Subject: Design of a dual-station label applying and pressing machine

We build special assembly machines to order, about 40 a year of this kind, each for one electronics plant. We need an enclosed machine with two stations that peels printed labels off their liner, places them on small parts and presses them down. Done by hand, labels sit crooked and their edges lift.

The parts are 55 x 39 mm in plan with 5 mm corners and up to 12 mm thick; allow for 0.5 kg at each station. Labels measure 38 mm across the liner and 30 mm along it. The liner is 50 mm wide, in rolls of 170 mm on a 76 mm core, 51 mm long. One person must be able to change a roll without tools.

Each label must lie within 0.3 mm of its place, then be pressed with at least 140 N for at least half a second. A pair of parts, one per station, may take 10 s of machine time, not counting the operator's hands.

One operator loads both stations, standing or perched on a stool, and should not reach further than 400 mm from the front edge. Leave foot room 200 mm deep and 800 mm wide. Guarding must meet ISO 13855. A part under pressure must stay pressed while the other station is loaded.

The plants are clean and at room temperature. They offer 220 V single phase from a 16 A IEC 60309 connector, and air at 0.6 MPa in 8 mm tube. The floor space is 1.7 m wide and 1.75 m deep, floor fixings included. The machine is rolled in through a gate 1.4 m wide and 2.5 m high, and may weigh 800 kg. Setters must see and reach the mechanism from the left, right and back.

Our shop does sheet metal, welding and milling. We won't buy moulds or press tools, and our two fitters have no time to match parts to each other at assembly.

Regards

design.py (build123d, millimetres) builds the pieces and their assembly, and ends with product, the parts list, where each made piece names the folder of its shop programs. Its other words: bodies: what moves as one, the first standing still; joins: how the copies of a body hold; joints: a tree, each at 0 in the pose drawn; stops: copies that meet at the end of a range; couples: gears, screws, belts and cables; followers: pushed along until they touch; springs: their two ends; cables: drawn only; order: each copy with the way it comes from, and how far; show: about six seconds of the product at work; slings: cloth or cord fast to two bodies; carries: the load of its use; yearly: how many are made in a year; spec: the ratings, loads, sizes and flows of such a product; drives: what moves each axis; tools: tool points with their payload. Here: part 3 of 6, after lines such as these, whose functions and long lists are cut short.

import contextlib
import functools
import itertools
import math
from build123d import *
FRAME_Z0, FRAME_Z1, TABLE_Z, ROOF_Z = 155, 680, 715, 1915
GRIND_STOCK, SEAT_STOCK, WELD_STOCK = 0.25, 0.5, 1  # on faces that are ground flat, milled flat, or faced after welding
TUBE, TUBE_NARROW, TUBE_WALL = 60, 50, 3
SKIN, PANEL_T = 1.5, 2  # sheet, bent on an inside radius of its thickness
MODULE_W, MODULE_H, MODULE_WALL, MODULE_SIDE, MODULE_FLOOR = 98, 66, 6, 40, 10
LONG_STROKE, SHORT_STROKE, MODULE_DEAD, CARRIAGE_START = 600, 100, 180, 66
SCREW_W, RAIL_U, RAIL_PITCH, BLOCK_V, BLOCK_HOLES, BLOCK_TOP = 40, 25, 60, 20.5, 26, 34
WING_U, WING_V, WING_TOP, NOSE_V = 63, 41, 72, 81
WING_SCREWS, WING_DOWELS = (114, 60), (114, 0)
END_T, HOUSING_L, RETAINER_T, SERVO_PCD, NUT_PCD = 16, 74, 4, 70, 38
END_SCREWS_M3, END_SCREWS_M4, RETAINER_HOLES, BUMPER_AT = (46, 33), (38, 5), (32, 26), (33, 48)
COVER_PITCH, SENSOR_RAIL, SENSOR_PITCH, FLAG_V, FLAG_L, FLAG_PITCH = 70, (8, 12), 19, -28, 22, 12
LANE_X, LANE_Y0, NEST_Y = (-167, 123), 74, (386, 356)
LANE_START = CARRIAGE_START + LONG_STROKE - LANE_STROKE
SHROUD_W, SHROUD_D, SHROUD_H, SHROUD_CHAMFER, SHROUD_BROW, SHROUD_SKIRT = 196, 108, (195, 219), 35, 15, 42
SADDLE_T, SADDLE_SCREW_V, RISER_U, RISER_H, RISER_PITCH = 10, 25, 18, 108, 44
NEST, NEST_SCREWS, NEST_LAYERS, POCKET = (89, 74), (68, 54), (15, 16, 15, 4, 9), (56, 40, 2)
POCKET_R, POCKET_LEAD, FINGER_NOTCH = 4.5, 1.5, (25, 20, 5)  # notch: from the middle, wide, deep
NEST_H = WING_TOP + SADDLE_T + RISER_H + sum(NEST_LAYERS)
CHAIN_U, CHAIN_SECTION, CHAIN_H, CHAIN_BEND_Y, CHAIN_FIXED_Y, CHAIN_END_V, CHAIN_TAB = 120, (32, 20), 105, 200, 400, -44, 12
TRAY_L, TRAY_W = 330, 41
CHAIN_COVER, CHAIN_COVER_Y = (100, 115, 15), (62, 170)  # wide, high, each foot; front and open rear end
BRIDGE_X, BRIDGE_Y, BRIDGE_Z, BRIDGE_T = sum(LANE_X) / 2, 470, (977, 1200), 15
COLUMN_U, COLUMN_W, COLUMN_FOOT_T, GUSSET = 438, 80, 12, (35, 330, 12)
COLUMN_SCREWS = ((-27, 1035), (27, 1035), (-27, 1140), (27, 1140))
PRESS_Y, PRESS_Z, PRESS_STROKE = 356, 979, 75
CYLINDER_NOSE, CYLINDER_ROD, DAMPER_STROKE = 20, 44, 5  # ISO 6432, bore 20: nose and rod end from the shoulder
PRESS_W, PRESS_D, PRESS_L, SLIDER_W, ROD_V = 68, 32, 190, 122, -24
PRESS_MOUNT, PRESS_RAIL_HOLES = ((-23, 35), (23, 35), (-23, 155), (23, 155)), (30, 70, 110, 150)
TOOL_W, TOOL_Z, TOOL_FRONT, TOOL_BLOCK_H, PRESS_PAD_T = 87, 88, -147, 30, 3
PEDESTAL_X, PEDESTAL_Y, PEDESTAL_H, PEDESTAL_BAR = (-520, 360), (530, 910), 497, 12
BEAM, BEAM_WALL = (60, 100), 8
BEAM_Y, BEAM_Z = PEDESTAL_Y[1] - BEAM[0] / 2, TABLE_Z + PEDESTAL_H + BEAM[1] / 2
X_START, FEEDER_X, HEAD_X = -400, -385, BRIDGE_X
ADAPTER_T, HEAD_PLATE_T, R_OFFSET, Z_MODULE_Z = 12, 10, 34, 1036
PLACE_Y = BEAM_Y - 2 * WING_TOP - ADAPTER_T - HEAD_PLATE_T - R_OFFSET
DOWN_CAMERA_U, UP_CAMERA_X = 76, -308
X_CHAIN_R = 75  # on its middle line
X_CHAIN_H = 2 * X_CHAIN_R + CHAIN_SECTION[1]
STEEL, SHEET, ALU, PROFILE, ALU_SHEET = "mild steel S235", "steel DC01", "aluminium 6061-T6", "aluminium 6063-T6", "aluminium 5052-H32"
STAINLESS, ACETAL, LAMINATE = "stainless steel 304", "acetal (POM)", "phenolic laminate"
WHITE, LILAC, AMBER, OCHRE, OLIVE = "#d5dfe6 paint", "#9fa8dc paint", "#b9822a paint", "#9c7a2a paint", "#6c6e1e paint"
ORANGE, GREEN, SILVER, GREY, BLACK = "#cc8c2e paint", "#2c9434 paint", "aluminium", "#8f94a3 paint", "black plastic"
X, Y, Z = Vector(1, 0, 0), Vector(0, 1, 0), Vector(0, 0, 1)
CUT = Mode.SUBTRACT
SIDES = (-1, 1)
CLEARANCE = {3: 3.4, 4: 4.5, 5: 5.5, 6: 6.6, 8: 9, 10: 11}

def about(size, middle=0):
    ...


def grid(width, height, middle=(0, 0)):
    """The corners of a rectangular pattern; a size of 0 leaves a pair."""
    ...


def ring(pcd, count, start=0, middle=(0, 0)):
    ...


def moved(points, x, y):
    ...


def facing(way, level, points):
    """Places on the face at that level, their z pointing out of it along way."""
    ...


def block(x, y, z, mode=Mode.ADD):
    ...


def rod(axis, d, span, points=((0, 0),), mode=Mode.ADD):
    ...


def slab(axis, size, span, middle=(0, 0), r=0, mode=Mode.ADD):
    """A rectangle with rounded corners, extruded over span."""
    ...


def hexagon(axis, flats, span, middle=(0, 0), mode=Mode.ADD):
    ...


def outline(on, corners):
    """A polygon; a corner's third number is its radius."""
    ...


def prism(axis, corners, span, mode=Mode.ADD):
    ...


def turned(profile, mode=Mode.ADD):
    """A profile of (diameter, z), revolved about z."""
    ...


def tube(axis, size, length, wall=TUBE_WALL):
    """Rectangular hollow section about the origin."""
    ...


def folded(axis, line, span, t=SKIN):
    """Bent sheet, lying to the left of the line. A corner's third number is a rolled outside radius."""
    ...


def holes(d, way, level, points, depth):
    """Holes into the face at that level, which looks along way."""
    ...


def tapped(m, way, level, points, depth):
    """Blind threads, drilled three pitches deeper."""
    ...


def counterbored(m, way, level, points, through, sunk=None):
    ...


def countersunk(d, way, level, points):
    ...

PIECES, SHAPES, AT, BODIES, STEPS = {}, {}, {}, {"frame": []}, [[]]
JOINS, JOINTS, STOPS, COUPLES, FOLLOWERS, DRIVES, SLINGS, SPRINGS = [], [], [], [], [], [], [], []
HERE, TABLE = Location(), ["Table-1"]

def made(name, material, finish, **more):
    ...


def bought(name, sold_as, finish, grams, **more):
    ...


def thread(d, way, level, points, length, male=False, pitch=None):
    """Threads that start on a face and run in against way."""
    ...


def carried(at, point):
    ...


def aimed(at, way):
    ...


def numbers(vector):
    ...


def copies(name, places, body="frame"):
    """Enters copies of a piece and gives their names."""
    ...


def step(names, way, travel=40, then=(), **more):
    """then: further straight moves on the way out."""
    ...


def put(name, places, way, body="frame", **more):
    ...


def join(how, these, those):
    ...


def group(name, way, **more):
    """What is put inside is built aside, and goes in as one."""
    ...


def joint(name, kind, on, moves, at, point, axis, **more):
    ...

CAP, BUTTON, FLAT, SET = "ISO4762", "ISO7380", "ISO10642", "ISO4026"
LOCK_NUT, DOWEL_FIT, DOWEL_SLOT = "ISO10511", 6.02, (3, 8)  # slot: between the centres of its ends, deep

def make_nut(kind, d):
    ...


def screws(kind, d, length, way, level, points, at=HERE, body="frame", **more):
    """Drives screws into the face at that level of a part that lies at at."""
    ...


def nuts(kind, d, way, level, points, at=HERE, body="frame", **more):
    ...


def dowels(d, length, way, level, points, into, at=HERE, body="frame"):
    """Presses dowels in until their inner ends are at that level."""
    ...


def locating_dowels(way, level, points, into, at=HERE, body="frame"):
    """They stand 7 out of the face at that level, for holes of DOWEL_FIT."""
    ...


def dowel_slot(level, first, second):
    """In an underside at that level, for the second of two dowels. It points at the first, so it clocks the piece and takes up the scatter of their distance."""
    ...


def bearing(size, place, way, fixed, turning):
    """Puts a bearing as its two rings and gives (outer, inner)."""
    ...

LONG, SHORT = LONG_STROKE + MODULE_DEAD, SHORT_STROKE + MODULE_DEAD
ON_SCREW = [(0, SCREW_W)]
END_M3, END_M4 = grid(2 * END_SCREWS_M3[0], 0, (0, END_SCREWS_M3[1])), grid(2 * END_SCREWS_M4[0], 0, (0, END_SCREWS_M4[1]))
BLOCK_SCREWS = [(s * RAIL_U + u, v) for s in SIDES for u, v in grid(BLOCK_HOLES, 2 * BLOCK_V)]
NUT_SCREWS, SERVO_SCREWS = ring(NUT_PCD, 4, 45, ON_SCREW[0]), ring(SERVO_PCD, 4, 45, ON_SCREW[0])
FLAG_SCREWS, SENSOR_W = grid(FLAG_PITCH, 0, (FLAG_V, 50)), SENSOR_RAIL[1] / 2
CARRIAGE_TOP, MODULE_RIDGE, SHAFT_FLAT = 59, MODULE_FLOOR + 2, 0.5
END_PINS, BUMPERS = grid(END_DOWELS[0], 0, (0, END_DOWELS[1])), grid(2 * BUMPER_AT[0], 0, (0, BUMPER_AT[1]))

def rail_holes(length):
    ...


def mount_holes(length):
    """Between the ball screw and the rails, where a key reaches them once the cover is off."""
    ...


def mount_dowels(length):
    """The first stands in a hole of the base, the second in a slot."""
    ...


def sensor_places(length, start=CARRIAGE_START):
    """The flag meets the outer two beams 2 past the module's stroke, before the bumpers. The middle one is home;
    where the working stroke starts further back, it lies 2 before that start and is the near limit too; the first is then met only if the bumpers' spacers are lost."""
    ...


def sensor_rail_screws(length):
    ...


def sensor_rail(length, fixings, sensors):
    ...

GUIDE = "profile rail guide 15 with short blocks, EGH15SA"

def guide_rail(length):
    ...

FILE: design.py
@bought("Long rail", GUIDE, "steel", 950)
def make_long_rail():
    return guide_rail(LONG)


@bought("Short rail", GUIDE, "steel", 325)
def make_short_rail():
    return guide_rail(SHORT)


@bought("Guide block", GUIDE, "steel", 90, threads=thread(4, Z, 24, grid(BLOCK_HOLES, 0), 6))
def make_guide_block():
    with BuildPart() as runner:
        block(about(34), about(40), (4.5, 24))
        block(about(15.1), about(40), (4.5, 12.55), CUT)
        for s in SIDES:
            block((s * 6.05, s * 7.55), about(40), (6.55, 9.45))
        holes(4, Z, 24, grid(BLOCK_HOLES, 0), 6)
    return runner.part


def ball_screw(length):
    """Along z, with its machined ends: the first floats in its bearing, the other has a flat. The ball track is left out"""
    with BuildPart() as screw:
        turned([(0, -9), (9, -9), (9.98, -8.5), (9.98, 0), (13, 0), (13, 3), (16, 4), (16, length - 7), (15, length - 6), (15, length), (12, length), (12, length + 27), (10, length + 27), (10, length + 42), (9, length + 42.5), (0, length + 42.5)])
        block(about(10), (-5, SHAFT_FLAT - 5), (length + 30, length + 43), CUT)
    return screw.part


def ball_nut(length):
    with BuildPart() as nut:  # DIN 69051 flange nut
        rod(Z, 48, (0, 10))
        block(about(48), about(40), (0, 10), Mode.INTERSECT)
        rod(Z, 28, (10 - length, 0))
        holes(16.1, Z, 10, [(0, 0)], length)
        holes(CLEARANCE[5], Z, 10, ring(NUT_PCD, 4, 45), 10)
    return nut.part


for lead, base_length, nut_length in ((10, LONG, 47), (20, LONG, 47), (5, SHORT, 38)):
    screw_set = f"ball screw 16 x {lead}, C5, with flange nut"
    bought(f"Ball screw 16x{lead}", screw_set, "steel", round(1.45 * base_length + 40), threads=thread(12, Z, base_length + 27, [(0, 0)], 12, male=True, pitch=1))(functools.partial(ball_screw, base_length))
    bought(f"Ball nut 16x{lead}", screw_set, "steel", 4 * nut_length)(functools.partial(ball_nut, nut_length))


@bought("Bearing nut", "precision lock nut M12 x 1", "blackened steel", 15, threads=thread(12, Z, 10, [(0, 0)], 10, pitch=1))
def make_bearing_nut():
    with BuildPart() as nut:
        rod(Z, 16, (0, 4.5))
        hexagon(Z, 19, (4.5, 10))
        holes(12, Z, 10, [(0, 0)], 10)
    return nut.part


@bought("Coupling", "disc coupling 32 x 34, bores 10 and 14, with set screws", SILVER, 70, threads=thread(4, -Y, -16, [(0, 7)], 11) + thread(4, -Y, -16, [(0, 27)], 9))
def make_coupling():
    with BuildPart() as coupling:
        turned([(10, 0), (32, 0), (32, 13), (26, 13), (26, 21), (32, 21), (32, 34), (14, 34), (14, 14.5), (10, 14.5)])
        holes(4, -Y, -16, [(0, 7), (0, 27)], 16)
    return coupling.part


def servo_case(length):
    """The flange on z = 0, the body toward +z, the plugs toward -y."""
    with BuildPart() as case:
        slab(Z, (60, 60), (0, 7), r=4)
        prism(Z, [(30, -18), (30, 18), (18, 30), (-18, 30), (-30, 18), (-30, -18), (-18, -30), (18, -30)], (7, length - 22))
        rod(Z, 56, (length - 22, length))
        rod(Z, 50, (-3, 0))
        block(about(20), (-42, -30), about(22, 30))
        block(about(18), (-40, -26), about(16, length - 11))
        rod(Z, 10, (7, length), ring(SERVO_PCD, 4, 45), CUT)
        holes(CLEARANCE[5], Z, 7, ring(SERVO_PCD, 4, 45), 7)
        rod(Z, 14.1, (-3, length - 8), mode=CUT)
        rod(Z, 31, (14, 60), mode=CUT)
    return case.part


def servo_rotor():
    with BuildPart() as rotor:
        turned([(0, -30), (13, -30), (14, -29.5), (14, 14.1), (30, 14.1), (30, 59.9), (14, 59.9), (14, 90), (0, 90)])
        block(about(14), (-7, SHAFT_FLAT - 7), (-30, -8), CUT)
    return rotor.part


SERVOS = {"Servo": ("AC servo motor 60 mm, 400 W, 1.27 N m, 3000 rpm, 17-bit encoder", 1.27, 110, 1000),
          "Brake servo": ("AC servo motor 60 mm, 200 W, 0.64 N m, 3000 rpm, 17-bit encoder, 24 V spring brake", 0.64, 128, 1050)}
for servo, (servo_type, _, servo_length, servo_grams) in SERVOS.items():
    bought(f"{servo} stator", servo_type, "#2c2c30 paint", servo_grams)(functools.partial(servo_case, servo_length))
    bought(f"{servo} rotor", servo_type, "steel", 300)(servo_rotor)


def fit_sensors(rail, at, half, fixings, places, body):
    put(rail, at * Pos(-half, 0, 0), aimed(at, -X), body)
    screws(BUTTON, 3, 16, -X, -half - SENSOR_RAIL[0], fixings, at, body)
    put("Fork sensor", [at * Pos(-half - SENSOR_RAIL[0], v, 0) for v in places], aimed(at, -X), body)
    screws(BUTTON, 3, 10, -X, -half - SENSOR_RAIL[0] - 4, [p for v in places for p in grid(SENSOR_PITCH, 0, (v, SENSOR_W))], at, body)


def bench_module(name, at, length, lead, servo, position, start, on):
    """All of a module but its cover. Gives its motor, and its screw and nut."""
    size, rotor = "Long" if length == LONG else "Short", f"{name} screw"
    up, along, slide = aimed(at, Z), aimed(at, Y), at * Pos(0, position, 0)

    def on_screw(v):
        return at * facing(Y, v, ON_SCREW)[0]

    base = put(f"{size} base", at, up, on)
    dowels(5, 16, -Y, 8, END_PINS, base, at, on)
    dowels(5, 16, Y, length - 8, END_PINS, base, at, on)
    covered = [v for v in rail_holes(length) if abs(v - position) < 2 * BLOCK_V + 5]
    for s in SIDES:
        rail = copies(f"{size} rail", at * Pos(s * RAIL_U, 0, MODULE_FLOOR), on)
        runners = copies("Guide block", [slide * Pos(s * RAIL_U, v, MODULE_FLOOR) for v in about(2 * BLOCK_V)], name)
        step(rail + runners, up)
        screws(CAP, 4, 16, Z, MODULE_FLOOR + 7.2, [(s * RAIL_U, v) for v in rail_holes(length) if v not in covered], at, on)
        screws(CAP, 4, 16, Z, MODULE_FLOOR + 7.2, [(s * RAIL_U, v) for v in covered], at, on, aside={r: numbers(along * -SHORT_STROKE) for r in runners})
    with group(f"{name} carriage", up):
        carriage = put("Carriage", slide, up, name)
        nut, screw = copies(f"Ball nut 16x{lead}", on_screw(position + NOSE_V), name), copies(f"Ball screw 16x{lead}", on_screw(0), rotor)
        step(nut + screw, along)
        screws(CAP, 5, 20, Y, NOSE_V + 10, NUT_SCREWS, slide, name)
        dowels(5, 16, Z, WING_TOP - 9, grid(*WING_DOWELS), carriage, slide, name)
    screws(CAP, 4, 25, Z, CARRIAGE_TOP - 4.5, BLOCK_SCREWS, slide, name, travel=60)
    with group(f"{name} end block", -along):
        end = put("End block", at, up, on)
        join("press", bearing("6000", on_screw(-9), along, on, rotor)[0], end)
        join("press", put("Bearing plug", at, -along, on), end)
        if start > CARRIAGE_START:
            put("Bumper spacer", [at * p for p in facing(Y, 0, BUMPERS)], along, on)
        put("Bumper", [at * p for p in facing(Y, start - CARRIAGE_START, BUMPERS)], along, on)
    join("press", BODIES[rotor][-1:], screw)  # a push fit that turns with the screw and lets it float along its axis
    screws(CAP, 3, 20, -Y, 4 - END_T, END_M3, at, on, travel=40)
    screws(CAP, 4, 20, -Y, 4 - END_T, END_M4, at, on)
    rear = at * Pos(0, length, 0)
    with group(f"{name} housing", along):
        put("Drive housing", rear, up, on)
        for v in (8, 0):  # push fits, clamped by the retainer and the lock nut
            bearing("7001", on_screw(length + v), -along, on, rotor)
        put("Bearing retainer", rear * Pos(0, 0, SCREW_W), -along, on)
        screws(FLAT, 3, 10, -Y, 0.04 - RETAINER_T, grid(*RETAINER_HOLES, ON_SCREW[0]), rear, on)
        put("Long bumper", [rear * p for p in facing(-Y, 0, BUMPERS)], -along, on)
    screws(CAP, 3, 25, Y, END_T + 1, END_M3, rear, on)
    screws(CAP, 4, 25, Y, END_T + 1, END_M4, rear, on)
    put("Bearing nut", on_screw(length + 16), along, rotor)
    put("Coupling", on_screw(length + 29), along, rotor)
    motor = copies(f"{servo} stator", on_screw(length + HOUSING_L), on) + copies(f"{servo} rotor", on_screw(length + HOUSING_L), rotor)
    step(motor, along)
    screws(CAP, 5, 16, Y, HOUSING_L + 7, SERVO_SCREWS, rear, on)
    for v, shaft in ((36, 10), (56, 14)):
        screws(SET, 4, 8, Z, SCREW_W + shaft / 2 - SHAFT_FLAT + 8, [(0, v)], rear, rotor)
    fit_sensors(f"{size} sensor rail", at, MODULE_W / 2, sensor_rail_screws(length), sensor_places(length, start), on)
    put("Sensor flag", slide * Pos(-WING_U, 0, 0), up, name)
    screws(BUTTON, 3, 8, -X, -WING_U - SKIN, FLAG_SCREWS, slide, name)
    return motor, screw + nut


def build_module(name, at, length, lead, servo, position, speed, mount, on="frame", start=CARRIAGE_START):
    """A module is built and run in on the bench, and goes on two dowels of its mount as a unit. Gives the place of its carriage.
    position, start: of the carriage as drawn and at the near end of its working stroke, from the base's end."""
    rotor, up, along, slide = f"{name} screw", aimed(at, Z), aimed(at, Y), at * Pos(0, position, 0)
    locating_dowels(Z, 0, mount_dowels(length), mount, at, on)
    with group(f"{name} module", up):
        motor, screw_and_nut = bench_module(name, at, length, lead, servo, position, start, on)
    moves = {point: 0 if not -WING_V - 15 < point[1] - position < NOSE_V + 30 else SHORT_STROKE * SIDES[point[1] < position] for point in mount_holes(length)}
    for move in sorted(set(moves.values())):  # the carriage is run off the screws that it covers
        aside = {"aside": {copy: numbers(along * move) for copy in BODIES[name]}} if move else {}
        screws(CAP, 4, 16, Z, MODULE_RIDGE - 4.5, [point for point in moves if moves[point] == move], at, on, travel=80, **aside)
    put("Long cover" if length == LONG else "Short cover", at, up, on)
    screws(BUTTON, 3, 8, Z, MODULE_H + SKIN, grid(COVER_PITCH, length + END_T, (0, length / 2)), at, on)
    joint(name, "slide", on, name, slide, (RAIL_U, 0, MODULE_FLOOR + 8), Y, range=[start - position, CARRIAGE_START + length - MODULE_DEAD - position])
    joint(rotor, "hinge", on, rotor, at, (0, length + 8, SCREW_W), Y)
    COUPLES.append({"follows": rotor, "drive": name, "ratio": -360 / lead, "between": screw_and_nut, "unit": True})
    thrust = math.floor(0.9 * 2 * math.pi * SERVOS[servo][1] * 1000 / lead)  # at 90% efficiency
    DRIVES.append({"joint": name, "by": motor, "rated": thrust, "peak": 3 * thrust, "speed": speed, "brake": servo == "Brake servo"})
    return slide


# ================================================================ Fixtures
SADDLE_TOP = WING_TOP + SADDLE_T
RISER_SCREWS, NEST_DOWELS = grid(2 * RISER_U, RISER_PITCH), grid(NEST_SCREWS[0], 0)
SHROUD_SCREWS, SHROUD_PORT = grid(2 * SADDLE_SCREW_V, 0, (0, WING_TOP + SADDLE_T / 2)), (22, 96)
STOP_V = NEST[1] / 2 - 4


@made("Saddle", ALU, SILVER)
def make_saddle():
    half = SHROUD_W / 2 - SKIN
    with BuildPart() as saddle:
        slab(Z, (2 * half, 2 * WING_V), (0, SADDLE_T), r=3)
        holes(CLEARANCE[5], Z, SADDLE_T, grid(*WING_SCREWS), SADDLE_T)
        holes(5.02, Z, SADDLE_T, grid(*WING_DOWELS), SADDLE_T)
        counterbored(5, -Z, 0, RISER_SCREWS, SADDLE_T)
        for s in SIDES:
            tapped(4, s * X, s * half, grid(2 * SADDLE_SCREW_V, 0, (0, SADDLE_T / 2)), 10)
    return saddle.part


@made("Riser", ALU, SILVER)
def make_riser():
    with BuildPart() as riser:
        block(about(10), about(64), (0, RISER_H))
        tapped(5, Z, RISER_H, grid(0, RISER_PITCH), 13)
        tapped(5, -Z, 0, grid(0, RISER_PITCH), 13)
    return riser.part


@made("Fixture top", ALU, "#30343c paint")
def make_fixture_top():
    t = NEST_LAYERS[0]
    with BuildPart() as top:
        slab(Z, (NEST[0] - 7, NEST[1] - 6), (0, t), r=3)
        counterbored(5, Z, t, RISER_SCREWS, t)
        holes(5, Z, t, [*grid(*NEST_SCREWS), (0, 0)], t)
        holes(6, Z, t, NEST_DOWELS, t)
    return top.part


def nest_layer(t, inset=0):
    slab(Z, (NEST[0] - inset, NEST[1] - inset), (0, t), r=2)
    holes(CLEARANCE[5], Z, t, grid(*NEST_SCREWS), t)
    holes(4.2, Z, t, [(0, 0)], t)  # vacuum


@made("Nest base", ALU, "#c4c2c8 paint")
def make_nest_base():
    with BuildPart() as base:
        nest_layer(NEST_LAYERS[1])
        holes(6.02, Z, NEST_LAYERS[1], NEST_DOWELS, NEST_LAYERS[1])
    return base.part


@made("Nest body", LAMINATE, "#d0b096 plastic")
def make_nest_body():
    with BuildPart() as body:
        nest_layer(NEST_LAYERS[2])
    return body.part


@made("Nest shim", ACETAL, BLACK)
def make_nest_shim():
    with BuildPart() as shim:
        nest_layer(NEST_LAYERS[3], 6)
    return shim.part


def nest_plate(tab):
    t, (u, v) = NEST_LAYERS[4], (NEST[0] / 2, NEST[1] / 2)
    grip = [(-9, -v, 3.5), (-9, -v - 9, 2), (9, -v - 9, 2), (9, -v, 3.5)] if tab else []
    with BuildPart() as plate:
        prism(Z, [(-u, -v, 3), *grip, (u, -v, 3), (u, v, 3), (-u, v, 3)], (0, t))
        slab(Z, POCKET[:2], (t - POCKET[2], t), r=POCKET_R, mode=CUT)  # the product's seat
        chamfer(plate.faces().sort_by(Axis.Z)[-1].inner_wires()[0].edges(), POCKET_LEAD)
        for s in SIDES:  # two fingers reach under the product's ends
            slab(Z, (u, FINGER_NOTCH[1]), (t - FINGER_NOTCH[2], t), (s * (FINGER_NOTCH[0] + u / 2), 0), 6.5, CUT)
        for groove in ((44, 5), (5, 28)):  # spreads the vacuum under the product
            slab(Z, groove, (t - POCKET[2] - 0.5, t), r=2.2, mode=CUT)
        counterbored(5, Z, t, grid(*NEST_SCREWS), t)
        holes(4.2, Z, t, [(0, 0)], t)
        holes(3, Z, t, grid(12, 0, (0, STOP_V)), t)
    return plate.part


@made("Left nest plate", ACETAL, "#bcc070 plastic")
def make_left_nest_plate():
    return nest_plate(True)


@made("Right nest plate", ACETAL, "#bcc070 plastic")
def make_right_nest_plate():
    return nest_plate(False)


@made("Nest stop", ALU, GREY)
def make_nest_stop():
    with BuildPart() as stop:
        block(about(22), about(8), (0, 9))
        holes(CLEARANCE[3], Z, 9, grid(12, 0), 9)
    return stop.part


@bought("Air fitting", "push-in fitting M5 for 4 mm tube", "#d8d8d0 plastic", 4, threads=thread(5, Z, 0, [(0, 0)], 4, male=True))
def make_air_fitting():
    with BuildPart() as fitting:
        turned([(2, -4), (5, -4), (5, 0), (9, 0), (9, 16), (10, 16), (10, 18), (4, 18), (4, 6), (2, 6)])
        hexagon(Z, 10, (0, 5))
        holes(2, Z, 6, [(0, 0)], 6)
    return fitting.part


@bought("Bulkhead union", "push-in bulkhead union M12 x 1 for 4 mm tube", "#d8d8d0 plastic", 14, threads=thread(12, Z, 0, [(0, 0)], 12, male=True, pitch=1))
def make_bulkhead_union():
    with BuildPart() as union:
        turned([(0, -12), (12, -12), (12, 0), (11, 0), (11, 18), (0, 18)])
        hexagon(Z, 14, (0, 5))
        holes(4.2, Z, 18, [(0, 0)], 30)
    return union.part


@bought("Bulkhead nut", "thin nut M12 x 1", "brass", 2, threads=thread(12, Z, 4, [(0, 0)], 4, pitch=1))
def make_bulkhead_nut():
    with BuildPart() as nut:
        hexagon(Z, 14, (0, 4))
        holes(12, Z, 4, [(0, 0)], 4)
    return nut.part


def shroud(height):
    """Sides and top; the front plate's brow closes the cut corners."""
    half, front, brow = SHROUD_W / 2, SKIN - SHROUD_D / 2, SHROUD_BROW + 1
    right = [(half, 3), (half, height - SHROUD_CHAMFER), (half - SHROUD_CHAMFER, height)]
    with BuildPart() as wrap:
        folded(Y, right + [(-u, w) for u, w in right[::-1]], (front, SHROUD_D / 2))
        prism(X, [(front + SHROUD_SKIRT, 0), (SHROUD_D, 0), (SHROUD_D, WING_TOP - 6), (front + SHROUD_SKIRT, WING_TOP - 6)], about(SHROUD_W), CUT)
        block(about(2 * (half - SHROUD_CHAMFER) + 4), (front, front + brow), (height - 6, height), CUT)
        for s in SIDES:
            corner = Plane((s * (half - SHROUD_CHAMFER), front, height), (s, 0, -1), (s, 0, 1))
            cut = [(0, 0), (brow * math.sqrt(2) + 3, 0), (3, s * brow), (0, s * brow)]
            extrude(outline(corner, cut), 2 * SKIN, dir=corner.z_dir, both=True, mode=CUT)
            holes(CLEARANCE[4], s * X, s * half, SHROUD_SCREWS, SKIN)
            holes(12.2, s * X, s * half, [SHROUD_PORT], SKIN)
        block(about(NEST[0] + 3), (front, NEST[1] / 2 + 1.5), (height - SKIN, height), CUT)
    return wrap.part


def shroud_front(height):
    half, knee, slant = SHROUD_W / 2, height - SHROUD_BROW, SHROUD_BROW * math.sqrt(2)
    shoulder, tunnel = half - SHROUD_CHAMFER + SHROUD_BROW, MODULE_W / 2 + 3
    with BuildPart() as front:
        folded(X, [(SHROUD_BROW, height), (0, knee), (0, knee - 5)], about(2 * shoulder))
        brow = Plane((0, 0, knee), X, (0, -1, 1))
        for s in SIDES:
            extrude(outline(brow, [(s * shoulder, 2), (s * shoulder, slant + 1), (s * (shoulder - SHROUD_BROW), slant + 1)]), 2 * SKIN, dir=brow.z_dir, both=True, mode=CUT)
        prism(Y, [(-half, 3), (-tunnel - 22, 3), (-tunnel - 22, 25), (-tunnel, 25), (-tunnel, MODULE_H + 5), (tunnel, MODULE_H + 5), (tunnel, 3), (half, 3),
                  (half, height - SHROUD_CHAMFER), (shoulder + 3, knee - 3), (-shoulder - 3, knee - 3), (-half, height - SHROUD_CHAMFER)], (0, SKIN))
    return front.part


@made("Left shroud", SHEET, "#c6c8c6 paint")
def make_left_shroud():
    return shroud(SHROUD_H[0])


@made("Right shroud", SHEET, "#c6c8c6 paint")
def make_right_shroud():
    return shroud(SHROUD_H[1])


@made("Left shroud front", SHEET, "#c6c8c6 paint")
def make_left_shroud_front():
    return shroud_front(SHROUD_H[0])


@made("Right shroud front", SHEET, "#c6c8c6 paint")
def make_right_shroud_front():
    return shroud_front(SHROUD_H[1])


# ================================================================ Cable chains
CHAIN_HOLES, TRAY_HOLE = grid(20, 0), 24 - TRAY_L + 10


@made("Chain tray", STAINLESS, "stainless steel")
def make_chain_tray():
    """The origin is between the screws of the chain's fixed end."""
    with BuildPart() as tray:
        folded(Y, [(-TRAY_W / 2, 12), (-TRAY_W / 2, 0), (TRAY_W / 2, 0), (TRAY_W / 2, 12)], (12 - TRAY_L, 12), PANEL_T)
        holes(CLEARANCE[4], Z, PANEL_T, [*CHAIN_HOLES, (0, TRAY_HOLE)], PANEL_T)
    return tray.part


def chain_level(height):
    """The underside of a chain's moving end, from the underside of its tray."""
    return PANEL_T + height - CHAIN_SECTION[1]


def chain_bracket(s):
    edge, top = SHROUD_W / 2, chain_level(CHAIN_H)
    line = [(s * (CHAIN_U + 18), top), (s * edge, top), (s * edge, WING_TOP - 4)]
    with BuildPart() as bracket:
        folded(Y, line[::s], (CHAIN_END_V, SADDLE_SCREW_V + 8), PANEL_T)
        holes(CLEARANCE[4], s * X, s * (edge + PANEL_T), SHROUD_SCREWS, PANEL_T)
        holes(CLEARANCE[4], Z, top, [(s * CHAIN_U + u, CHAIN_END_V + CHAIN_TAB) for u, _ in CHAIN_HOLES], PANEL_T)
    return bracket.part


@made("Left chain bracket", STAINLESS, "stainless steel")
def make_left_chain_bracket():
    return chain_bracket(1)


@made("Right chain bracket", STAINLESS, "stainless steel")
def make_right_chain_bracket():
    return chain_bracket(-1)


def chain(lower, upper, height=CHAIN_H):
    """Its bend's axis stands over the origin; lower and upper are the straight runs toward +y, each with a mounting tab."""
    (width, depth), r = CHAIN_SECTION, height / 2

    def band(inset, wide):
        a, b = inset, depth - inset
        with BuildSketch(Plane.YZ) as side:
            with BuildLine():
                Polyline((0, a), (lower, a), (lower, b), (0, b))
                ThreePointArc((0, b), (b - r, r), (0, height - b))
                Polyline((0, height - b), (upper, height - b), (upper, height - a), (0, height - a))
                ThreePointArc((0, height - a), (a - r, r), (0, a))
            make_face()
        return side.sketch, wide / 2

    with BuildPart() as links:
        extrude(*band(0, width), both=True)
        extrude(*band(2, width - 4), both=True, mode=CUT)
        for run, level in ((lower, 0), (upper, height - depth)):
            block(about(width), (run, run + CHAIN_TAB + 8), (level, level + 2))
            holes(CLEARANCE[4], Z, level + 2, [(u, run + CHAIN_TAB) for u, _ in CHAIN_HOLES], 2)
    return links.part


CHAIN = "one-piece cable chain band 32 x 20, radius 42"
CHAIN_UPPER = [y + CHAIN_END_V - CHAIN_BEND_Y for y in NEST_Y]


@bought("Left chain", CHAIN, "#cc8c2e plastic", 130, material="PA6")
def make_left_chain():
    return chain(CHAIN_FIXED_Y - CHAIN_BEND_Y, CHAIN_UPPER[0])


@bought("Right chain", CHAIN, "#cc8c2e plastic", 120, material="PA6")
def make_right_chain():
    return chain(CHAIN_FIXED_Y - CHAIN_BEND_Y, CHAIN_UPPER[1])


def fit_tray(at, lower):
    """at: under the axis of the chain's bend."""
    tray = at * Pos(0, lower + CHAIN_TAB, 0)
    put("Chain tray", tray, Z)
    screws(BUTTON, 4, 8, Z, PANEL_T, [(0, TRAY_HOLE)], tray)


def lay_chain(name, at, lower, upper, body, height=CHAIN_H):
    band = copies(name, at * Pos(0, 0, PANEL_T))
    STEPS[-1].append({"put": band, "in_place": "threaded"})
    screws(BUTTON, 4, 10, Z, PANEL_T + 2, CHAIN_HOLES, at * Pos(0, lower + CHAIN_TAB, 0))
    moving_end = at * Pos(0, upper + CHAIN_TAB, 0)
    screws(BUTTON, 4, 10, Z, chain_level(height) + 2, CHAIN_HOLES, moving_end, body)
    nuts(LOCK_NUT, 4, -Z, chain_level(height) - PANEL_T, CHAIN_HOLES, moving_end, body, travel=12)
    SLINGS.append([band[0], "frame", body])  # it rolls at a fixed radius and is never taut


COVER_FEET = grid(CHAIN_COVER[0] + 16, 72, (0, sum(CHAIN_COVER_Y) / 2))


@made("Chain cover", SHEET, "#d8b820 paint")
def make_chain_cover():
    """It keeps hands off both lanes' chains where their bends come near the light curtain. Its rear is open and its front corners are relieved."""
    (width, top, foot), (front, rear), relief = CHAIN_COVER, CHAIN_COVER_Y, 2 * SKIN + 0.5
    half = width / 2
    with BuildPart() as cover:
        folded(Y, [(half + foot, SKIN), (half, SKIN), (half, top), (-half, top), (-half, SKIN), (-half - foot, SKIN)], (front + relief, rear))
        folded(X, [(rear, top), (front, top), (front, 1)], about(width - 2 * relief))
        holes(CLEARANCE[4], Z, SKIN, COVER_FEET, SKIN)
    return cover.part


def build_chain_cover():
    at = Pos(BRIDGE_X, 0, TABLE_Z)
    put("Chain cover", at, Z)
    screws(BUTTON, 4, 8, Z, SKIN, COVER_FEET, at)


def build_lane(k):
    side, inward = ("Left", "Right")[k], (1, -1)[k]
    name, lower = f"{side.lower()} shuttle", CHAIN_FIXED_Y - CHAIN_BEND_Y
    at = build_module(name, Pos(LANE_X[k], LANE_Y0, TABLE_Z), LONG, 10, "Servo", NEST_Y[k] - LANE_Y0, 500, TABLE, start=LANE_START)
    chain_at = Pos(LANE_X[k] + inward * CHAIN_U, CHAIN_BEND_Y, TABLE_Z)
    fit_tray(chain_at, lower)
    level = SADDLE_TOP + RISER_H
    with group(f"{side.lower()} fixture", Z):
        put("Saddle", at * Pos(0, 0, WING_TOP), Z, name)
        put("Riser", [at * Pos(s * RISER_U, 0, SADDLE_TOP) for s in SIDES], Z, name)
        screws(CAP, 5, 16, -Z, WING_TOP + 5.5, RISER_SCREWS, at, name)
        with group(f"{side.lower()} fixture top", Z):
            top = put("Fixture top", at * Pos(0, 0, level), Z, name)
            put("Air fitting", at * facing(-Z, level, [(0, 0)])[0], -Z, name)
            dowels(6, 20, Z, level + 5, NEST_DOWELS, top, at, name)
        screws(CAP, 5, 20, Z, level + NEST_LAYERS[0] - 5.5, RISER_SCREWS, at, name)
    screws(CAP, 5, 20, Z, SADDLE_TOP, grid(*WING_SCREWS), at, name)
    with group(f"{side.lower()} shroud", Z):
        wrap = put(f"{side} shroud", at, Z, name)
        join("weld", put(f"{side} shroud front", at * Pos(0, -SHROUD_D / 2, 0), -Y, name), wrap)
        for s in SIDES:
            put("Bulkhead union", at * facing(s * X, s * SHROUD_W / 2, [SHROUD_PORT])[0], s * X, name)
            put("Bulkhead nut", at * facing(-s * X, s * (SHROUD_W / 2 - SKIN), [SHROUD_PORT])[0], -s * X, name)
    put(f"{side} chain bracket", at, -Y, name)
    screws(BUTTON, 4, 12, inward * X, inward * (SHROUD_W / 2 + PANEL_T), SHROUD_SCREWS, at, name)
    screws(BUTTON, 4, 10, -inward * X, -inward * SHROUD_W / 2, SHROUD_SCREWS, at, name)
    for layer, below in zip(("Nest base", "Nest body", "Nest shim", f"{side} nest plate"), NEST_LAYERS):
        level += below
        put(layer, at * Pos(0, 0, level), Z, name)
    screws(CAP, 5, 50, Z, NEST_H - 5.5, grid(*NEST_SCREWS), at, name)
    put("Nest stop", at * Pos(0, STOP_V, NEST_H), Z, name)
    screws(BUTTON, 3, 16, Z, NEST_H + 9, grid(12, 0, (0, STOP_V)), at, name)
    lay_chain(f"{side} chain", chain_at, lower, CHAIN_UPPER[k], name)


# ================================================================ Press bridge
COLUMN_Z = TABLE_Z + COLUMN_FOOT_T
COLUMN_ROOTS, GUSSET_ROOT, GUSSET_SCREWS = grid(50, 0, (0, -BRIDGE_T / 2)), (0, -BRIDGE_T - 18), ((0, 50), (0, 160))
COLUMN_FOOT_SCREWS = [(u, v) for u in about(54) for v in (-40, 11)]
COLUMN_DOWELS = [(14, -40), (-14, 11)]  # in a hole, in a slot
COLUMN_AT = [Pos(BRIDGE_X + s * COLUMN_U, BRIDGE_Y, COLUMN_Z) for s in SIDES]


@made("Column foot", ALU, SILVER)
def make_column_foot():
    with BuildPart() as foot:
        slab(Z, (COLUMN_W, 75), (-COLUMN_FOOT_T, 0), (0, -15.5), 2)
        holes(CLEARANCE[8], Z, 0, COLUMN_FOOT_SCREWS, COLUMN_FOOT_T)
        holes(DOWEL_FIT, Z, 0, COLUMN_DOWELS[:1], COLUMN_FOOT_T)
        dowel_slot(-COLUMN_FOOT_T, *COLUMN_DOWELS)
        counterbored(6, -Z, -COLUMN_FOOT_T, COLUMN_ROOTS + [GUSSET_ROOT], COLUMN_FOOT_T)
    return foot.part


@made("Bridge column", ALU, GREY)
def make_bridge_column():
    with BuildPart() as column:
        block(about(COLUMN_W), (-BRIDGE_T, 0), (0, BRIDGE_Z[1] - COLUMN_Z))
        counterbored(8, -Y, -BRIDGE_T, [(u, z - COLUMN_Z) for u, z in COLUMN_SCREWS], BRIDGE_T)
        holes(CLEARANCE[5], Y, 0, GUSSET_SCREWS, BRIDGE_T)
        tapped(6, -Z, 0, COLUMN_ROOTS, 16)
    return column.part


@made("Column gusset", ALU, SILVER)
def make_column_gusset():
    reach, height, t = GUSSET
    with BuildPart() as gusset:
        prism(X, [(-BRIDGE_T, 0), (-BRIDGE_T, height), (-BRIDGE_T - 6, height), (-BRIDGE_T - reach, 20), (-BRIDGE_T - reach, 0)], about(t))
        tapped(5, Y, -BRIDGE_T, GUSSET_SCREWS, 12)
        tapped(6, -Z, 0, [GUSSET_ROOT], 16)
    return gusset.part

@made("Bridge plate", ALU, GREY)
def make_bridge_plate():
    with BuildPart() as plate:
        block(about(2 * COLUMN_U + COLUMN_W), (0, BRIDGE_T), (0, BRIDGE_Z[1] - BRIDGE_Z[0]))
        holes(8, -Y, 0, [(s * COLUMN_U + u, z - BRIDGE_Z[0]) for s in SIDES for u, z in COLUMN_SCREWS], BRIDGE_T)
        holes(5, -Y, 0, [(x - BRIDGE_X + u, PRESS_Z - BRIDGE_Z[0] + w) for x in LANE_X for u, w in PRESS_MOUNT], BRIDGE_T)
    return plate.part


# ================================================================ Presses
PRESS_FLOOR, PRESS_END, SLIDER_U, SLIDER_FACE, SLIDER_TOP, PRESS_PLATE_T = -8, 10, 48, -40, SLIDER_W + 53, 14
RAIL_SEAT, RAIL_SEAT_W, ROD_HOLE, SLIDER_BACK, SLIDER_GROOVE = -6, 20, 10, -24, 0.5 - PRESS_D
CYLINDER_PLATE_T = CYLINDER_NOSE + 1
CYLINDER_W = PRESS_L + CYLINDER_PLATE_T
PRESS_COVER_SCREWS, CYLINDER_SCREWS, DAMPER_AT = grid(26, PRESS_L - PRESS_END, (0, PRESS_L / 2)), grid(36, 0, (0, -12.5)), (25, ROD_V - 2.5)
SLIDER_SCREWS, SLIDER_BLOCK_SCREWS = grid(72, 48, (0, SLIDER_W + 4)), grid(25, 25, (0, SLIDER_W))
BRACKET_SCREWS = [(u, 130) for u in (-30, -15, 15, 30)] + [(0, 120)]
BRACKET_BACK, PAD_V = SLIDER_FACE - PRESS_PLATE_T, PRESS_Y - BRIDGE_Y
TOOL_PLATE_SCREWS, TOOL_SCREWS, TAB_SCREW = grid(50, 0, (0, -85)), grid(70, 0, (0, PAD_V)), (0, TOOL_FRONT + 12)
PRESS_SENSORS, PRESS_RAIL_SCREWS, PRESS_FLAG_SCREWS = (SLIDER_W - PRESS_STROKE, SLIDER_W), [(v, 4.5) for v in (20, 85, 170)], grid(0, FLAG_PITCH, (-35, SLIDER_W))


@made("Press base", ALU, GREY)
def make_press_base():
    with BuildPart() as base:
        block(about(PRESS_W), (-PRESS_D, 0), (0, PRESS_L))
        block(about(PRESS_W), (-PRESS_D, -22), (PRESS_END, PRESS_L - PRESS_END), CUT)
        slab(Y, (PRESS_W - 10, PRESS_L - 2 * PRESS_END), (-22, PRESS_FLOOR), (0, PRESS_L / 2), 6.5, CUT)
        slab(Y, (RAIL_SEAT_W, PRESS_L - 2 * PRESS_END), (PRESS_FLOOR, RAIL_SEAT), (0, PRESS_L / 2), 6.5, CUT)
        holes(3, -Y, RAIL_SEAT, [(0, w) for w in PRESS_RAIL_HOLES], -RAIL_SEAT)
        holes(CLEARANCE[5], -Y, PRESS_FLOOR, PRESS_MOUNT, -PRESS_FLOOR)
        tapped(3, -Y, -PRESS_D, PRESS_COVER_SCREWS, 8)
        holes(ROD_HOLE, Z, PRESS_L, [(0, ROD_V)], PRESS_END)
        holes(8.5, Z, PRESS_L, [DAMPER_AT], PRESS_END)
        holes(5, Z, PRESS_L, CYLINDER_SCREWS, PRESS_END)
        tapped(3, -X, -PRESS_W / 2, [(-v, w) for w, v in PRESS_RAIL_SCREWS], 9)
    return base.part


MINI_GUIDE = "miniature rail guide 15 with long block, MGN15H"


@bought("Press rail", MINI_GUIDE, "steel", 160)
def make_press_rail():
    with BuildPart() as rail:
        block(about(15), (RAIL_SEAT - 10, RAIL_SEAT), (15, 165))
        for s in SIDES:
            block((s * 6.3, s * 7.5), (RAIL_SEAT - 8, RAIL_SEAT - 5.5), (15, 165), CUT)
        holes(3.5, -Y, RAIL_SEAT - 10, [(0, w) for w in PRESS_RAIL_HOLES], 10)
        holes(6, -Y, RAIL_SEAT - 10, [(0, w) for w in PRESS_RAIL_HOLES], 4.5)
    return rail.part


@bought("Press block", MINI_GUIDE, "steel", 92, threads=thread(3, -Y, RAIL_SEAT - 16, SLIDER_BLOCK_SCREWS, 4.5))
def make_press_block():
    span = about(58.8, SLIDER_W)
    with BuildPart() as runner:
        block(about(32), (RAIL_SEAT - 16, RAIL_SEAT - 4), span)
        block(about(15.1), (RAIL_SEAT - 10.05, RAIL_SEAT - 4), span, CUT)
        for s in SIDES:
            block((s * 6.35, s * 7.55), (RAIL_SEAT - 7.95, RAIL_SEAT - 5.55), span)
        holes(3, -Y, RAIL_SEAT - 16, SLIDER_BLOCK_SCREWS, 4.5)
    return runner.part


@made("Press slider", ALU, GREY)
def make_press_slider():
    """The rod runs midway between cover and rail, where its lock nut passes at any angle."""
    span, pad = (SLIDER_W - 30, SLIDER_TOP), RAIL_SEAT - 16
    with BuildPart() as slider:
        block(about(2 * SLIDER_U), (SLIDER_FACE, SLIDER_BACK), span)
        block(about(53), (SLIDER_FACE, SLIDER_GROOVE), span, CUT)
        block(about(32), (SLIDER_BACK, pad), span)
        block(about(2 * 14), (pad, ROD_V + 6.5), (SLIDER_W + 30, span[1]))
        counterbored(3, -Y, SLIDER_GROOVE, SLIDER_BLOCK_SCREWS, pad - SLIDER_GROOVE)
        holes(4, -Y, SLIDER_FACE, SLIDER_SCREWS, 16)
        tapped(8, Z, span[1], [(0, ROD_V)], 10)
        tapped(3, -X, -SLIDER_U, PRESS_FLAG_SCREWS, 8)
    return slider.part


@made("Press cover", ALU_SHEET, GREY)
def make_press_cover():
    with BuildPart() as cover:
        slab(Y, (51, PRESS_L), (-PRESS_D - SKIN, -PRESS_D), (0, PRESS_L / 2), 1)
        holes(CLEARANCE[3], Y, -PRESS_D, PRESS_COVER_SCREWS, SKIN)
    return cover.part


@made("Cylinder plate", ALU, GREY)
def make_cylinder_plate():
    with BuildPart() as plate:
        t = CYLINDER_PLATE_T
        slab(Z, (PRESS_W, 42), (0, t), (0, -21), 2)
        holes(22, Z, t, [(0, ROD_V)], t)  # M22 x 1.5, the nose of an ISO 6432 cylinder
        holes(8, Z, t, [DAMPER_AT], t)  # M8 x 1
        holes(CLEARANCE[5], Z, t, CYLINDER_SCREWS, t)
    return plate.part


CYLINDER_PORTS = (8, 135)
CYLINDER = "air cylinder ISO 6432, bore 20, stroke 75, with flow controls and pilot check valves that have push-button vents"


@bought("Air cylinder", CYLINDER, SILVER, 230, threads=thread(22, Z, 0, [(0, 0)], CYLINDER_NOSE, male=True, pitch=1.5))
def make_air_cylinder():
    with BuildPart() as cylinder:
        turned([(8.1, -CYLINDER_NOSE), (22, -CYLINDER_NOSE), (22, 0), (27, 0), (27, 16), (22, 16), (22, 127), (27, 127), (27, 143), (0, 143), (0, 112), (20, 112), (20, 20), (8.1, 20)])
        rod(X, 11, (-32, -12), [(0, z) for z in CYLINDER_PORTS])
        rod(Y, 8, (-16, 0), [(-24, z) for z in CYLINDER_PORTS])  # the vents' buttons, toward the mouth
    return cylinder.part


@bought("Piston rod", CYLINDER, "steel", 70, threads=thread(8, -Z, -CYLINDER_ROD, [(0, 0)], 20, male=True))
def make_piston_rod():
    with BuildPart() as piston:
        turned([(0, -CYLINDER_ROD), (8, -CYLINDER_ROD), (8, 20 + PRESS_STROKE), (19.9, 20 + PRESS_STROKE), (19.9, 112), (0, 112)])
    return piston.part


DAMPER, DAMPER_TIP = "shock absorber M8 x 1, stroke 6, with return spring", SLIDER_TOP - CYLINDER_W


@bought("Shock absorber", DAMPER, "blackened steel", 15, threads=thread(8, Z, DAMPER_TIP + 51, [(0, 0)], 46, male=True, pitch=1))
def make_shock_absorber():
    with BuildPart() as damper:
        rod(Z, 8, (DAMPER_TIP + 5, DAMPER_TIP + 51))
        holes(3.05, -Z, DAMPER_TIP + 5, [(0, 0)], 20)
    return damper.part


@bought("Absorber rod", DAMPER, "steel", 2)
def make_absorber_rod():
    with BuildPart() as plunger:
        rod(Z, 6, (DAMPER_TIP, DAMPER_TIP + 4))
        rod(Z, 3, (DAMPER_TIP, DAMPER_TIP + 24))
    return plunger.part


@bought("Absorber nut", "thin nut M8 x 1", "zinc steel", 3, threads=thread(8, Z, 4, [(0, 0)], 4, pitch=1))
def make_absorber_nut():
    return make_nut("ISO4035", 8)


@made("Press sensor rail", PROFILE, "#6a6c78 paint")
def make_press_sensor_rail():
    return sensor_rail(PRESS_L - 10, PRESS_RAIL_SCREWS, PRESS_SENSORS)


@made("Press flag", STAINLESS, "stainless steel")
def make_press_flag():
    with BuildPart() as flag:
        slab(X, (24, 22), (-SKIN, 0), (-28, SLIDER_W), 2)
        holes(CLEARANCE[3], X, 0, PRESS_FLAG_SCREWS, SKIN)
    return flag.part


@made("Press plate", ALU, GREEN)
def make_press_plate():
    with BuildPart() as plate:
        slab(Y, (90, 92), (BRACKET_BACK, SLIDER_FACE), (0, 115), 2)
        counterbored(4, -Y, BRACKET_BACK, SLIDER_SCREWS, PRESS_PLATE_T)
        holes(4, -Y, BRACKET_BACK, BRACKET_SCREWS, PRESS_PLATE_T)
    return plate.part


@made("Tool bracket", ALU, GREEN)
def make_tool_bracket():
    low = TOOL_Z + 13
    with BuildPart() as bracket:
        block(about(82), (BRACKET_BACK - 12, BRACKET_BACK), (low, 141))
        block(about(82), (-100, BRACKET_BACK), (low, low + 13))
        counterbored(4, -Y, BRACKET_BACK - 12, BRACKET_SCREWS, 12)
        holes(5, Z, low + 13, TOOL_PLATE_SCREWS, 13)
    return bracket.part


@made("Tool plate", ALU, "#d4d6d8 paint")
def make_tool_plate():
    with BuildPart() as plate:
        block(about(TOOL_W), (TOOL_FRONT, BRACKET_BACK - 4), (TOOL_Z, TOOL_Z + 13))
        slab(Z, (48, 48), (TOOL_Z, TOOL_Z + 6), (0, TOOL_FRONT), 4.5, CUT)
        counterbored(5, -Z, TOOL_Z, TOOL_PLATE_SCREWS, 13)
        holes(5, -Z, TOOL_Z, TOOL_SCREWS, 13)
        holes(4, -Z, TOOL_Z + 6, [TAB_SCREW], 7)
    return plate.part


@made("Tool block", LAMINATE, "#d6b698 plastic")
def make_tool_block():
    with BuildPart() as tool:
        slab(Z, (TOOL_W, 60), (TOOL_Z - TOOL_BLOCK_H, TOOL_Z), (0, TOOL_FRONT + 30), 1)
        counterbored(5, -Z, TOOL_Z - TOOL_BLOCK_H, TOOL_SCREWS, TOOL_BLOCK_H, 10)
    return tool.part


@made("Press pad", "rubber EPDM", "#c8c4bc plastic")
def make_press_pad():
    with BuildPart() as pad:
        slab(Z, (POCKET[0] - 2, POCKET[1] - 2), (-PRESS_PAD_T, 0), r=4)
    return pad.part


@made("Tool tab", ALU, "#d4d6d8 paint")
def make_tool_tab():
    with BuildPart() as tab:
        block(about(45), (TOOL_FRONT - 8, TOOL_FRONT + 19), (TOOL_Z + 0.5, TOOL_Z + 6))
        block(about(45), (TOOL_FRONT - 8, TOOL_FRONT - 0.5), (TOOL_Z - 14, TOOL_Z + 6))
        holes(CLEARANCE[4], -Z, TOOL_Z + 0.5, [TAB_SCREW], 5.5)
        countersunk(9, -Z, TOOL_Z + 0.5, [TAB_SCREW])
    return tab.part


def build_press(k):
    name, at = ("left press", "right press")[k], Pos(LANE_X[k], BRIDGE_Y, PRESS_Z)
    put("Press base", at, -Y)
    screws(CAP, 5, 20, -Y, PRESS_FLOOR, PRESS_MOUNT, at)
    runner = step(copies("Press rail", at) + copies("Press block", at, name), -Y)[1]
    screws(CAP, 3, 10, -Y, RAIL_SEAT - 5.5, [(0, w) for w in PRESS_RAIL_HOLES[:2]], at)
    screws(CAP, 3, 10, -Y, RAIL_SEAT - 5.5, [(0, w) for w in PRESS_RAIL_HOLES[2:]], at, aside={runner: [0, 0, -PRESS_STROKE]})
    slider = put("Press slider", at, -Y, name)
    screws(CAP, 3, 10, -Y, SLIDER_GROOVE + 3.5, SLIDER_BLOCK_SCREWS, at, name)
    nuts("ISO4035", 8, Z, SLIDER_TOP, [(0, ROD_V)], at, name, travel=0.5, then=[(0, -40, 0)])
    put("Cylinder plate", at * Pos(0, 0, PRESS_L), Z)
    screws(CAP, 5, 30, Z, CYLINDER_W, CYLINDER_SCREWS, at)
    head, beside, damper = at * Pos(0, ROD_V, CYLINDER_W), at * Pos(*DAMPER_AT, CYLINDER_W), f"{name} damper"
    cylinder = step(copies("Air cylinder", head) + copies("Piston rod", head, name), Z, travel=CYLINDER_ROD + 2)
    plunger = step(copies("Shock absorber", beside) + copies("Absorber rod", beside, damper), Z)[1]
    put("Absorber nut", beside, Z)
    put("Press cover", at, -Y)
    screws(BUTTON, 3, 8, -Y, -PRESS_D - SKIN, PRESS_COVER_SCREWS, at)
    fit_sensors("Press sensor rail", at * Rot(90, 0, 0), PRESS_W / 2, PRESS_RAIL_SCREWS, PRESS_SENSORS, "frame")
    put("Press flag", at * Pos(-SLIDER_U, 0, 0), -Y, name)
    screws(BUTTON, 3, 8, -X, -SLIDER_U - SKIN, PRESS_FLAG_SCREWS, at, name)
    put("Press plate", at, -Y, name)
    screws(CAP, 4, 20, -Y, BRACKET_BACK + 4.5, SLIDER_SCREWS, at, name)
    with group(f"{name} tool", -Y):
        put("Tool bracket", at, Z, name)
        put("Tool plate", at, -Z, name)
        screws(CAP, 5, 20, -Z, TOOL_Z + 5.5, TOOL_PLATE_SCREWS, at, name)
        if k == 0:
            put("Tool tab", at, -Z, name)
            screws(FLAT, 4, 12, -Z, TOOL_Z + 0.5, [TAB_SCREW], at, name)
        tool = put("Tool block", at, -Z, name)
        screws(CAP, 5, 30, -Z, TOOL_Z - 20, TOOL_SCREWS, at, name)
        join("glue", put("Press pad", at * Pos(0, PAD_V, TOOL_Z - TOOL_BLOCK_H), -Z, name), tool)
    screws(CAP, 4, 20, -Y, BRACKET_BACK - 7.5, BRACKET_SCREWS, at, name)
    # Over a nest the pad lands 3 before the cylinder's end, so that the air's force is on the label
    joint(name, "slide", "frame", name, at, (0, RAIL_SEAT - 7, SLIDER_W), -Z, range=[0, PRESS_STROKE])
    joint(damper, "slide", "frame", damper, beside, (0, 0, DAMPER_TIP + 12), -Z, range=[0, DAMPER_STROKE])
    FOLLOWERS.append({"joint": damper, "between": [plunger, *slider], "toward": 1})
    DRIVES.append({"joint": name, "by": cylinder, "rated": 157, "peak": 188, "speed": 200})  # 20 mm bore at 0.5 and 0.6 MPa


def build_bridge():
    for k, at in enumerate(COLUMN_AT):
        locating_dowels(Z, -COLUMN_FOOT_T, COLUMN_DOWELS, TABLE, at)
        with group(f"column {k + 1}", Z):
            put("Bridge column", at, Z)
            put("Column gusset", at, -Y)
            screws(CAP, 5, 25, Y, 0, GUSSET_SCREWS, at)
            put("Column foot", at, -Z)
            screws(CAP, 6, 20, -Z, 6.5 - COLUMN_FOOT_T, COLUMN_ROOTS + [GUSSET_ROOT], at)
        screws(CAP, 8, 30, Z, 0, COLUMN_FOOT_SCREWS, at)
    put("Bridge plate", Pos(BRIDGE_X, BRIDGE_Y, BRIDGE_Z[0]), Z)
    for at in COLUMN_AT:
        screws(CAP, 8, 20, -Y, 8.5 - BRIDGE_T, [(u, z - COLUMN_Z) for u, z in COLUMN_SCREWS], at)
    for k in range(2):
        build_press(k)


# ================================================================ Gantry
PEDESTAL_MIDDLE, PEDESTAL_L = sum(PEDESTAL_Y) / 2, PEDESTAL_Y[1] - PEDESTAL_Y[0] + TUBE
PEDESTAL_POST = PEDESTAL_H - 2 * PEDESTAL_BAR - TUBE
PEDESTAL_SCREWS, BEAM_SCREWS = grid(42, 240), grid(0, 26, (0, PEDESTAL_Y[1] - PEDESTAL_MIDDLE))
PEDESTAL_DOWELS, BEAM_DOWEL, BEAM_TOP = grid(0, 160), (18, PEDESTAL_Y[1] - PEDESTAL_MIDDLE), BEAM[1] / 2 - SEAT_STOCK
BEAM_X, BEAM_L = sum(PEDESTAL_X) / 2, PEDESTAL_X[1] - PEDESTAL_X[0] + TUBE
X_MODULE = Location(Plane((X_START - CARRIAGE_START, BEAM_Y, BEAM_Z), -Z, -Y))
X_CHAIN_AT, X_CHAIN_LOWER = Pos(110, PEDESTAL_Y[1], BEAM_Z + BEAM_TOP) * Rot(0, 0, 90), 210
X_CHAIN_UPPER = X_CHAIN_AT.position.X - HEAD_X - CHAIN_TAB
ADAPTER_AT = Pos(HEAD_X, BEAM_Y - WING_TOP, BEAM_Z)
Z_MODULE = Location(Plane((HEAD_X, BEAM_Y - WING_TOP - ADAPTER_T, Z_MODULE_Z), X, -Y))
HEAD_AT = Pos(HEAD_X, PLACE_Y, Z_MODULE_Z + CARRIAGE_START + SHORT_STROKE)
CAMERA, CAMERA_HOLES, CAMERA_DROP, ARM_T = (29, 42), (20, 24), 40, 12
CAMERA_ARM_U = DOWN_CAMERA_U + CAMERA[0] / 2 + ARM_T / 2
CAMERA_ARM_SCREWS, X_BRACKET_SCREWS = grid(0, 24, (CAMERA_ARM_U, -CAMERA_DROP)), grid(24, 0, (0, 88))


@made("Pedestal foot", STEEL, OLIVE)
def make_pedestal_foot():
    with BuildPart() as foot:
        slab(Z, (TUBE + 10, PEDESTAL_L + 10), (0, PEDESTAL_BAR), r=3)
        holes(CLEARANCE[10], Z, PEDESTAL_BAR, PEDESTAL_SCREWS, PEDESTAL_BAR)
        holes(DOWEL_FIT, Z, PEDESTAL_BAR, PEDESTAL_DOWELS[:1], PEDESTAL_BAR)
        dowel_slot(0, *PEDESTAL_DOWELS)
    return foot.part


@made("Pedestal post", STEEL, OLIVE)
def make_pedestal_post():
    with BuildPart() as post:
        tube(Z, (TUBE, TUBE), PEDESTAL_POST)
    return post.part


@made("Pedestal rail", STEEL, OLIVE)
def make_pedestal_rail():
    with BuildPart() as rail:
        tube(Y, (TUBE, TUBE), PEDESTAL_L)
    return rail.part


@made("Pedestal cap", STEEL, GREY)
def make_pedestal_cap():
    with BuildPart() as cap:
        slab(Z, (TUBE, PEDESTAL_L), (0, PEDESTAL_BAR), r=2)
        holes(8, Z, PEDESTAL_BAR, BEAM_SCREWS, PEDESTAL_BAR)
        holes(6, Z, PEDESTAL_BAR, [BEAM_DOWEL], PEDESTAL_BAR)
    return cap.part


BEAM_FIXINGS = [(x - BEAM_X, y) for x in PEDESTAL_X for y in about(26)]
BEAM_DOWELS = [(x - BEAM_X + BEAM_DOWEL[0], 0) for x in PEDESTAL_X]  # in a hole, in a slot


@made("Gantry beam", PROFILE, SILVER)
def make_gantry_beam():
    """Its front and underside are milled flat."""
    front, under, first = -BEAM[0] / 2, -BEAM[1] / 2, X_MODULE.position.X - BEAM_X
    with BuildPart() as beam:
        slab(X, BEAM, about(BEAM_L), (-SEAT_STOCK, -SEAT_STOCK), BEAM_WALL + 1)
        slab(X, [side - 2 * BEAM_WALL for side in BEAM], about(BEAM_L), (-SEAT_STOCK, -SEAT_STOCK), 1, CUT)
        block(about(BEAM_L), about(BEAM[0]), about(BEAM[1]), Mode.INTERSECT)
        holes(CLEARANCE[8], -Z, under, BEAM_FIXINGS, BEAM_WALL)
        holes(DOWEL_FIT, -Z, under, BEAM_DOWELS[:1], BEAM_WALL)
        dowel_slot(under, *BEAM_DOWELS)
        holes(15, Z, BEAM_TOP, BEAM_FIXINGS, BEAM_WALL)
        holes(4, -Y, front, [(first + v, u) for u, v in mount_holes(LONG)], BEAM_WALL)
        holes(6, -Y, front, [(first + v, u) for u, v in mount_dowels(LONG)], BEAM_WALL)
        holes(4, Z, BEAM_TOP, [(x - BEAM_X, y - PEDESTAL_Y[1]) for x, y in tray_holes(X_CHAIN_AT, X_CHAIN_LOWER)], BEAM_WALL)
    return beam.part


def tray_holes(at, lower):
    return [tuple(carried(at, (u, lower + CHAIN_TAB + v, 0)))[:2] for u, v in [*CHAIN_HOLES, (0, TRAY_HOLE)]]


@made("Z adapter", ALU, SILVER)
def make_z_adapter():
    half, reach, low, high = MODULE_W / 2, CAMERA_ARM_U + 10, -CAMERA_DROP - 24, 24 - CAMERA_DROP
    with BuildPart() as adapter:
        prism(Y, [(-half, -176), (half, -176), (half, low, 8.5), (reach, low), (reach, high), (half, high, 8.5), (half, 102), (-half, 102)], (-ADAPTER_T, 0))
        counterbored(5, -Y, -ADAPTER_T, grid(*WING_SCREWS[::-1]), ADAPTER_T)
        holes(5.02, Y, 0, grid(*WING_DOWELS[::-1]), ADAPTER_T)
        holes(4, Y, 0, moved(mount_holes(SHORT), 0, Z_MODULE_Z - BEAM_Z), ADAPTER_T)
        holes(6, Y, 0, moved(mount_dowels(SHORT), 0, Z_MODULE_Z - BEAM_Z), ADAPTER_T)
        counterbored(5, Y, 0, CAMERA_ARM_SCREWS, ADAPTER_T)
        holes(4, Y, 0, X_BRACKET_SCREWS, ADAPTER_T)
    return adapter.part


@made("X chain bracket", STAINLESS, "stainless steel")
def make_x_chain_bracket():
    top, chain_v = BEAM_TOP + chain_level(X_CHAIN_H), WING_TOP + BEAM[0] / 2
    with BuildPart() as bracket:
        folded(X, [(chain_v + 20, top), (0, top), (0, 78)], about(44), PANEL_T)
        holes(CLEARANCE[4], Y, PANEL_T, X_BRACKET_SCREWS, PANEL_T)
        holes(CLEARANCE[4], Z, top, [(0, chain_v + u) for u, _ in CHAIN_HOLES], PANEL_T)
    return bracket.part


@bought("X chain", f"one-piece cable chain band 32 x 20, R{X_CHAIN_R}", "#cc8c2e plastic", 145, material="PA6")
def make_x_chain():
    return chain(X_CHAIN_LOWER, X_CHAIN_UPPER, X_CHAIN_H)


CAMERA_REACH = BEAM_Y - WING_TOP - PLACE_Y


@made("Camera arm", ALU, SILVER)
def make_camera_arm():
    with BuildPart() as arm:
        block(about(ARM_T, CAMERA_ARM_U), (-CAMERA_REACH - 18, -ADAPTER_T), about(44, -CAMERA_DROP))
        tapped(5, Y, -ADAPTER_T, CAMERA_ARM_SCREWS, 11)
        holes(CLEARANCE[3], X, CAMERA_ARM_U + ARM_T / 2, grid(*CAMERA_HOLES, (-CAMERA_REACH, -CAMERA_DROP)), ARM_T)
    return arm.part


C_MOUNT = 25.4 / 32


@bought("Camera", "GigE camera 5 MP, 29 mm, C-mount, 24 V", "#2c4c9c paint", 70,
        threads=thread(3, X, CAMERA[0] / 2, grid(*CAMERA_HOLES), 5) + thread(25.4, Z, CAMERA[1] / 2, [(0, 0)], 4, pitch=C_MOUNT))
def make_camera():
    with BuildPart() as camera:
        slab(Z, (CAMERA[0], CAMERA[0]), about(CAMERA[1]), r=1)
        holes(25.4, Z, CAMERA[1] / 2, [(0, 0)], 4)
        holes(3, X, CAMERA[0] / 2, grid(*CAMERA_HOLES), 5)
    return camera.part


@bought("Lens", "lens 25 mm, C-mount, with ring light 24 V 3 W", "black paint", 150, threads=thread(25.4, Z, 0, [(0, 0)], 3.5, male=True, pitch=C_MOUNT))
def make_lens():
    with BuildPart() as lens:
        turned([(0, -3.5), (25.4, -3.5), (25.4, 0), (28, 0), (28, 4), (32, 4), (32, 38), (60, 38), (60, 56), (54, 56), (26, 44), (0, 44)])
    return lens.part


UP_CAMERA_H, STAND, STAND_T, STAND_FEET = 80, (50, 100), 5, grid(0, 24, (40, 0))
STAND_AT = Pos(UP_CAMERA_X + CAMERA[0] / 2 + STAND_T, PLACE_Y, TABLE_Z) * Rot(0, 0, 180)
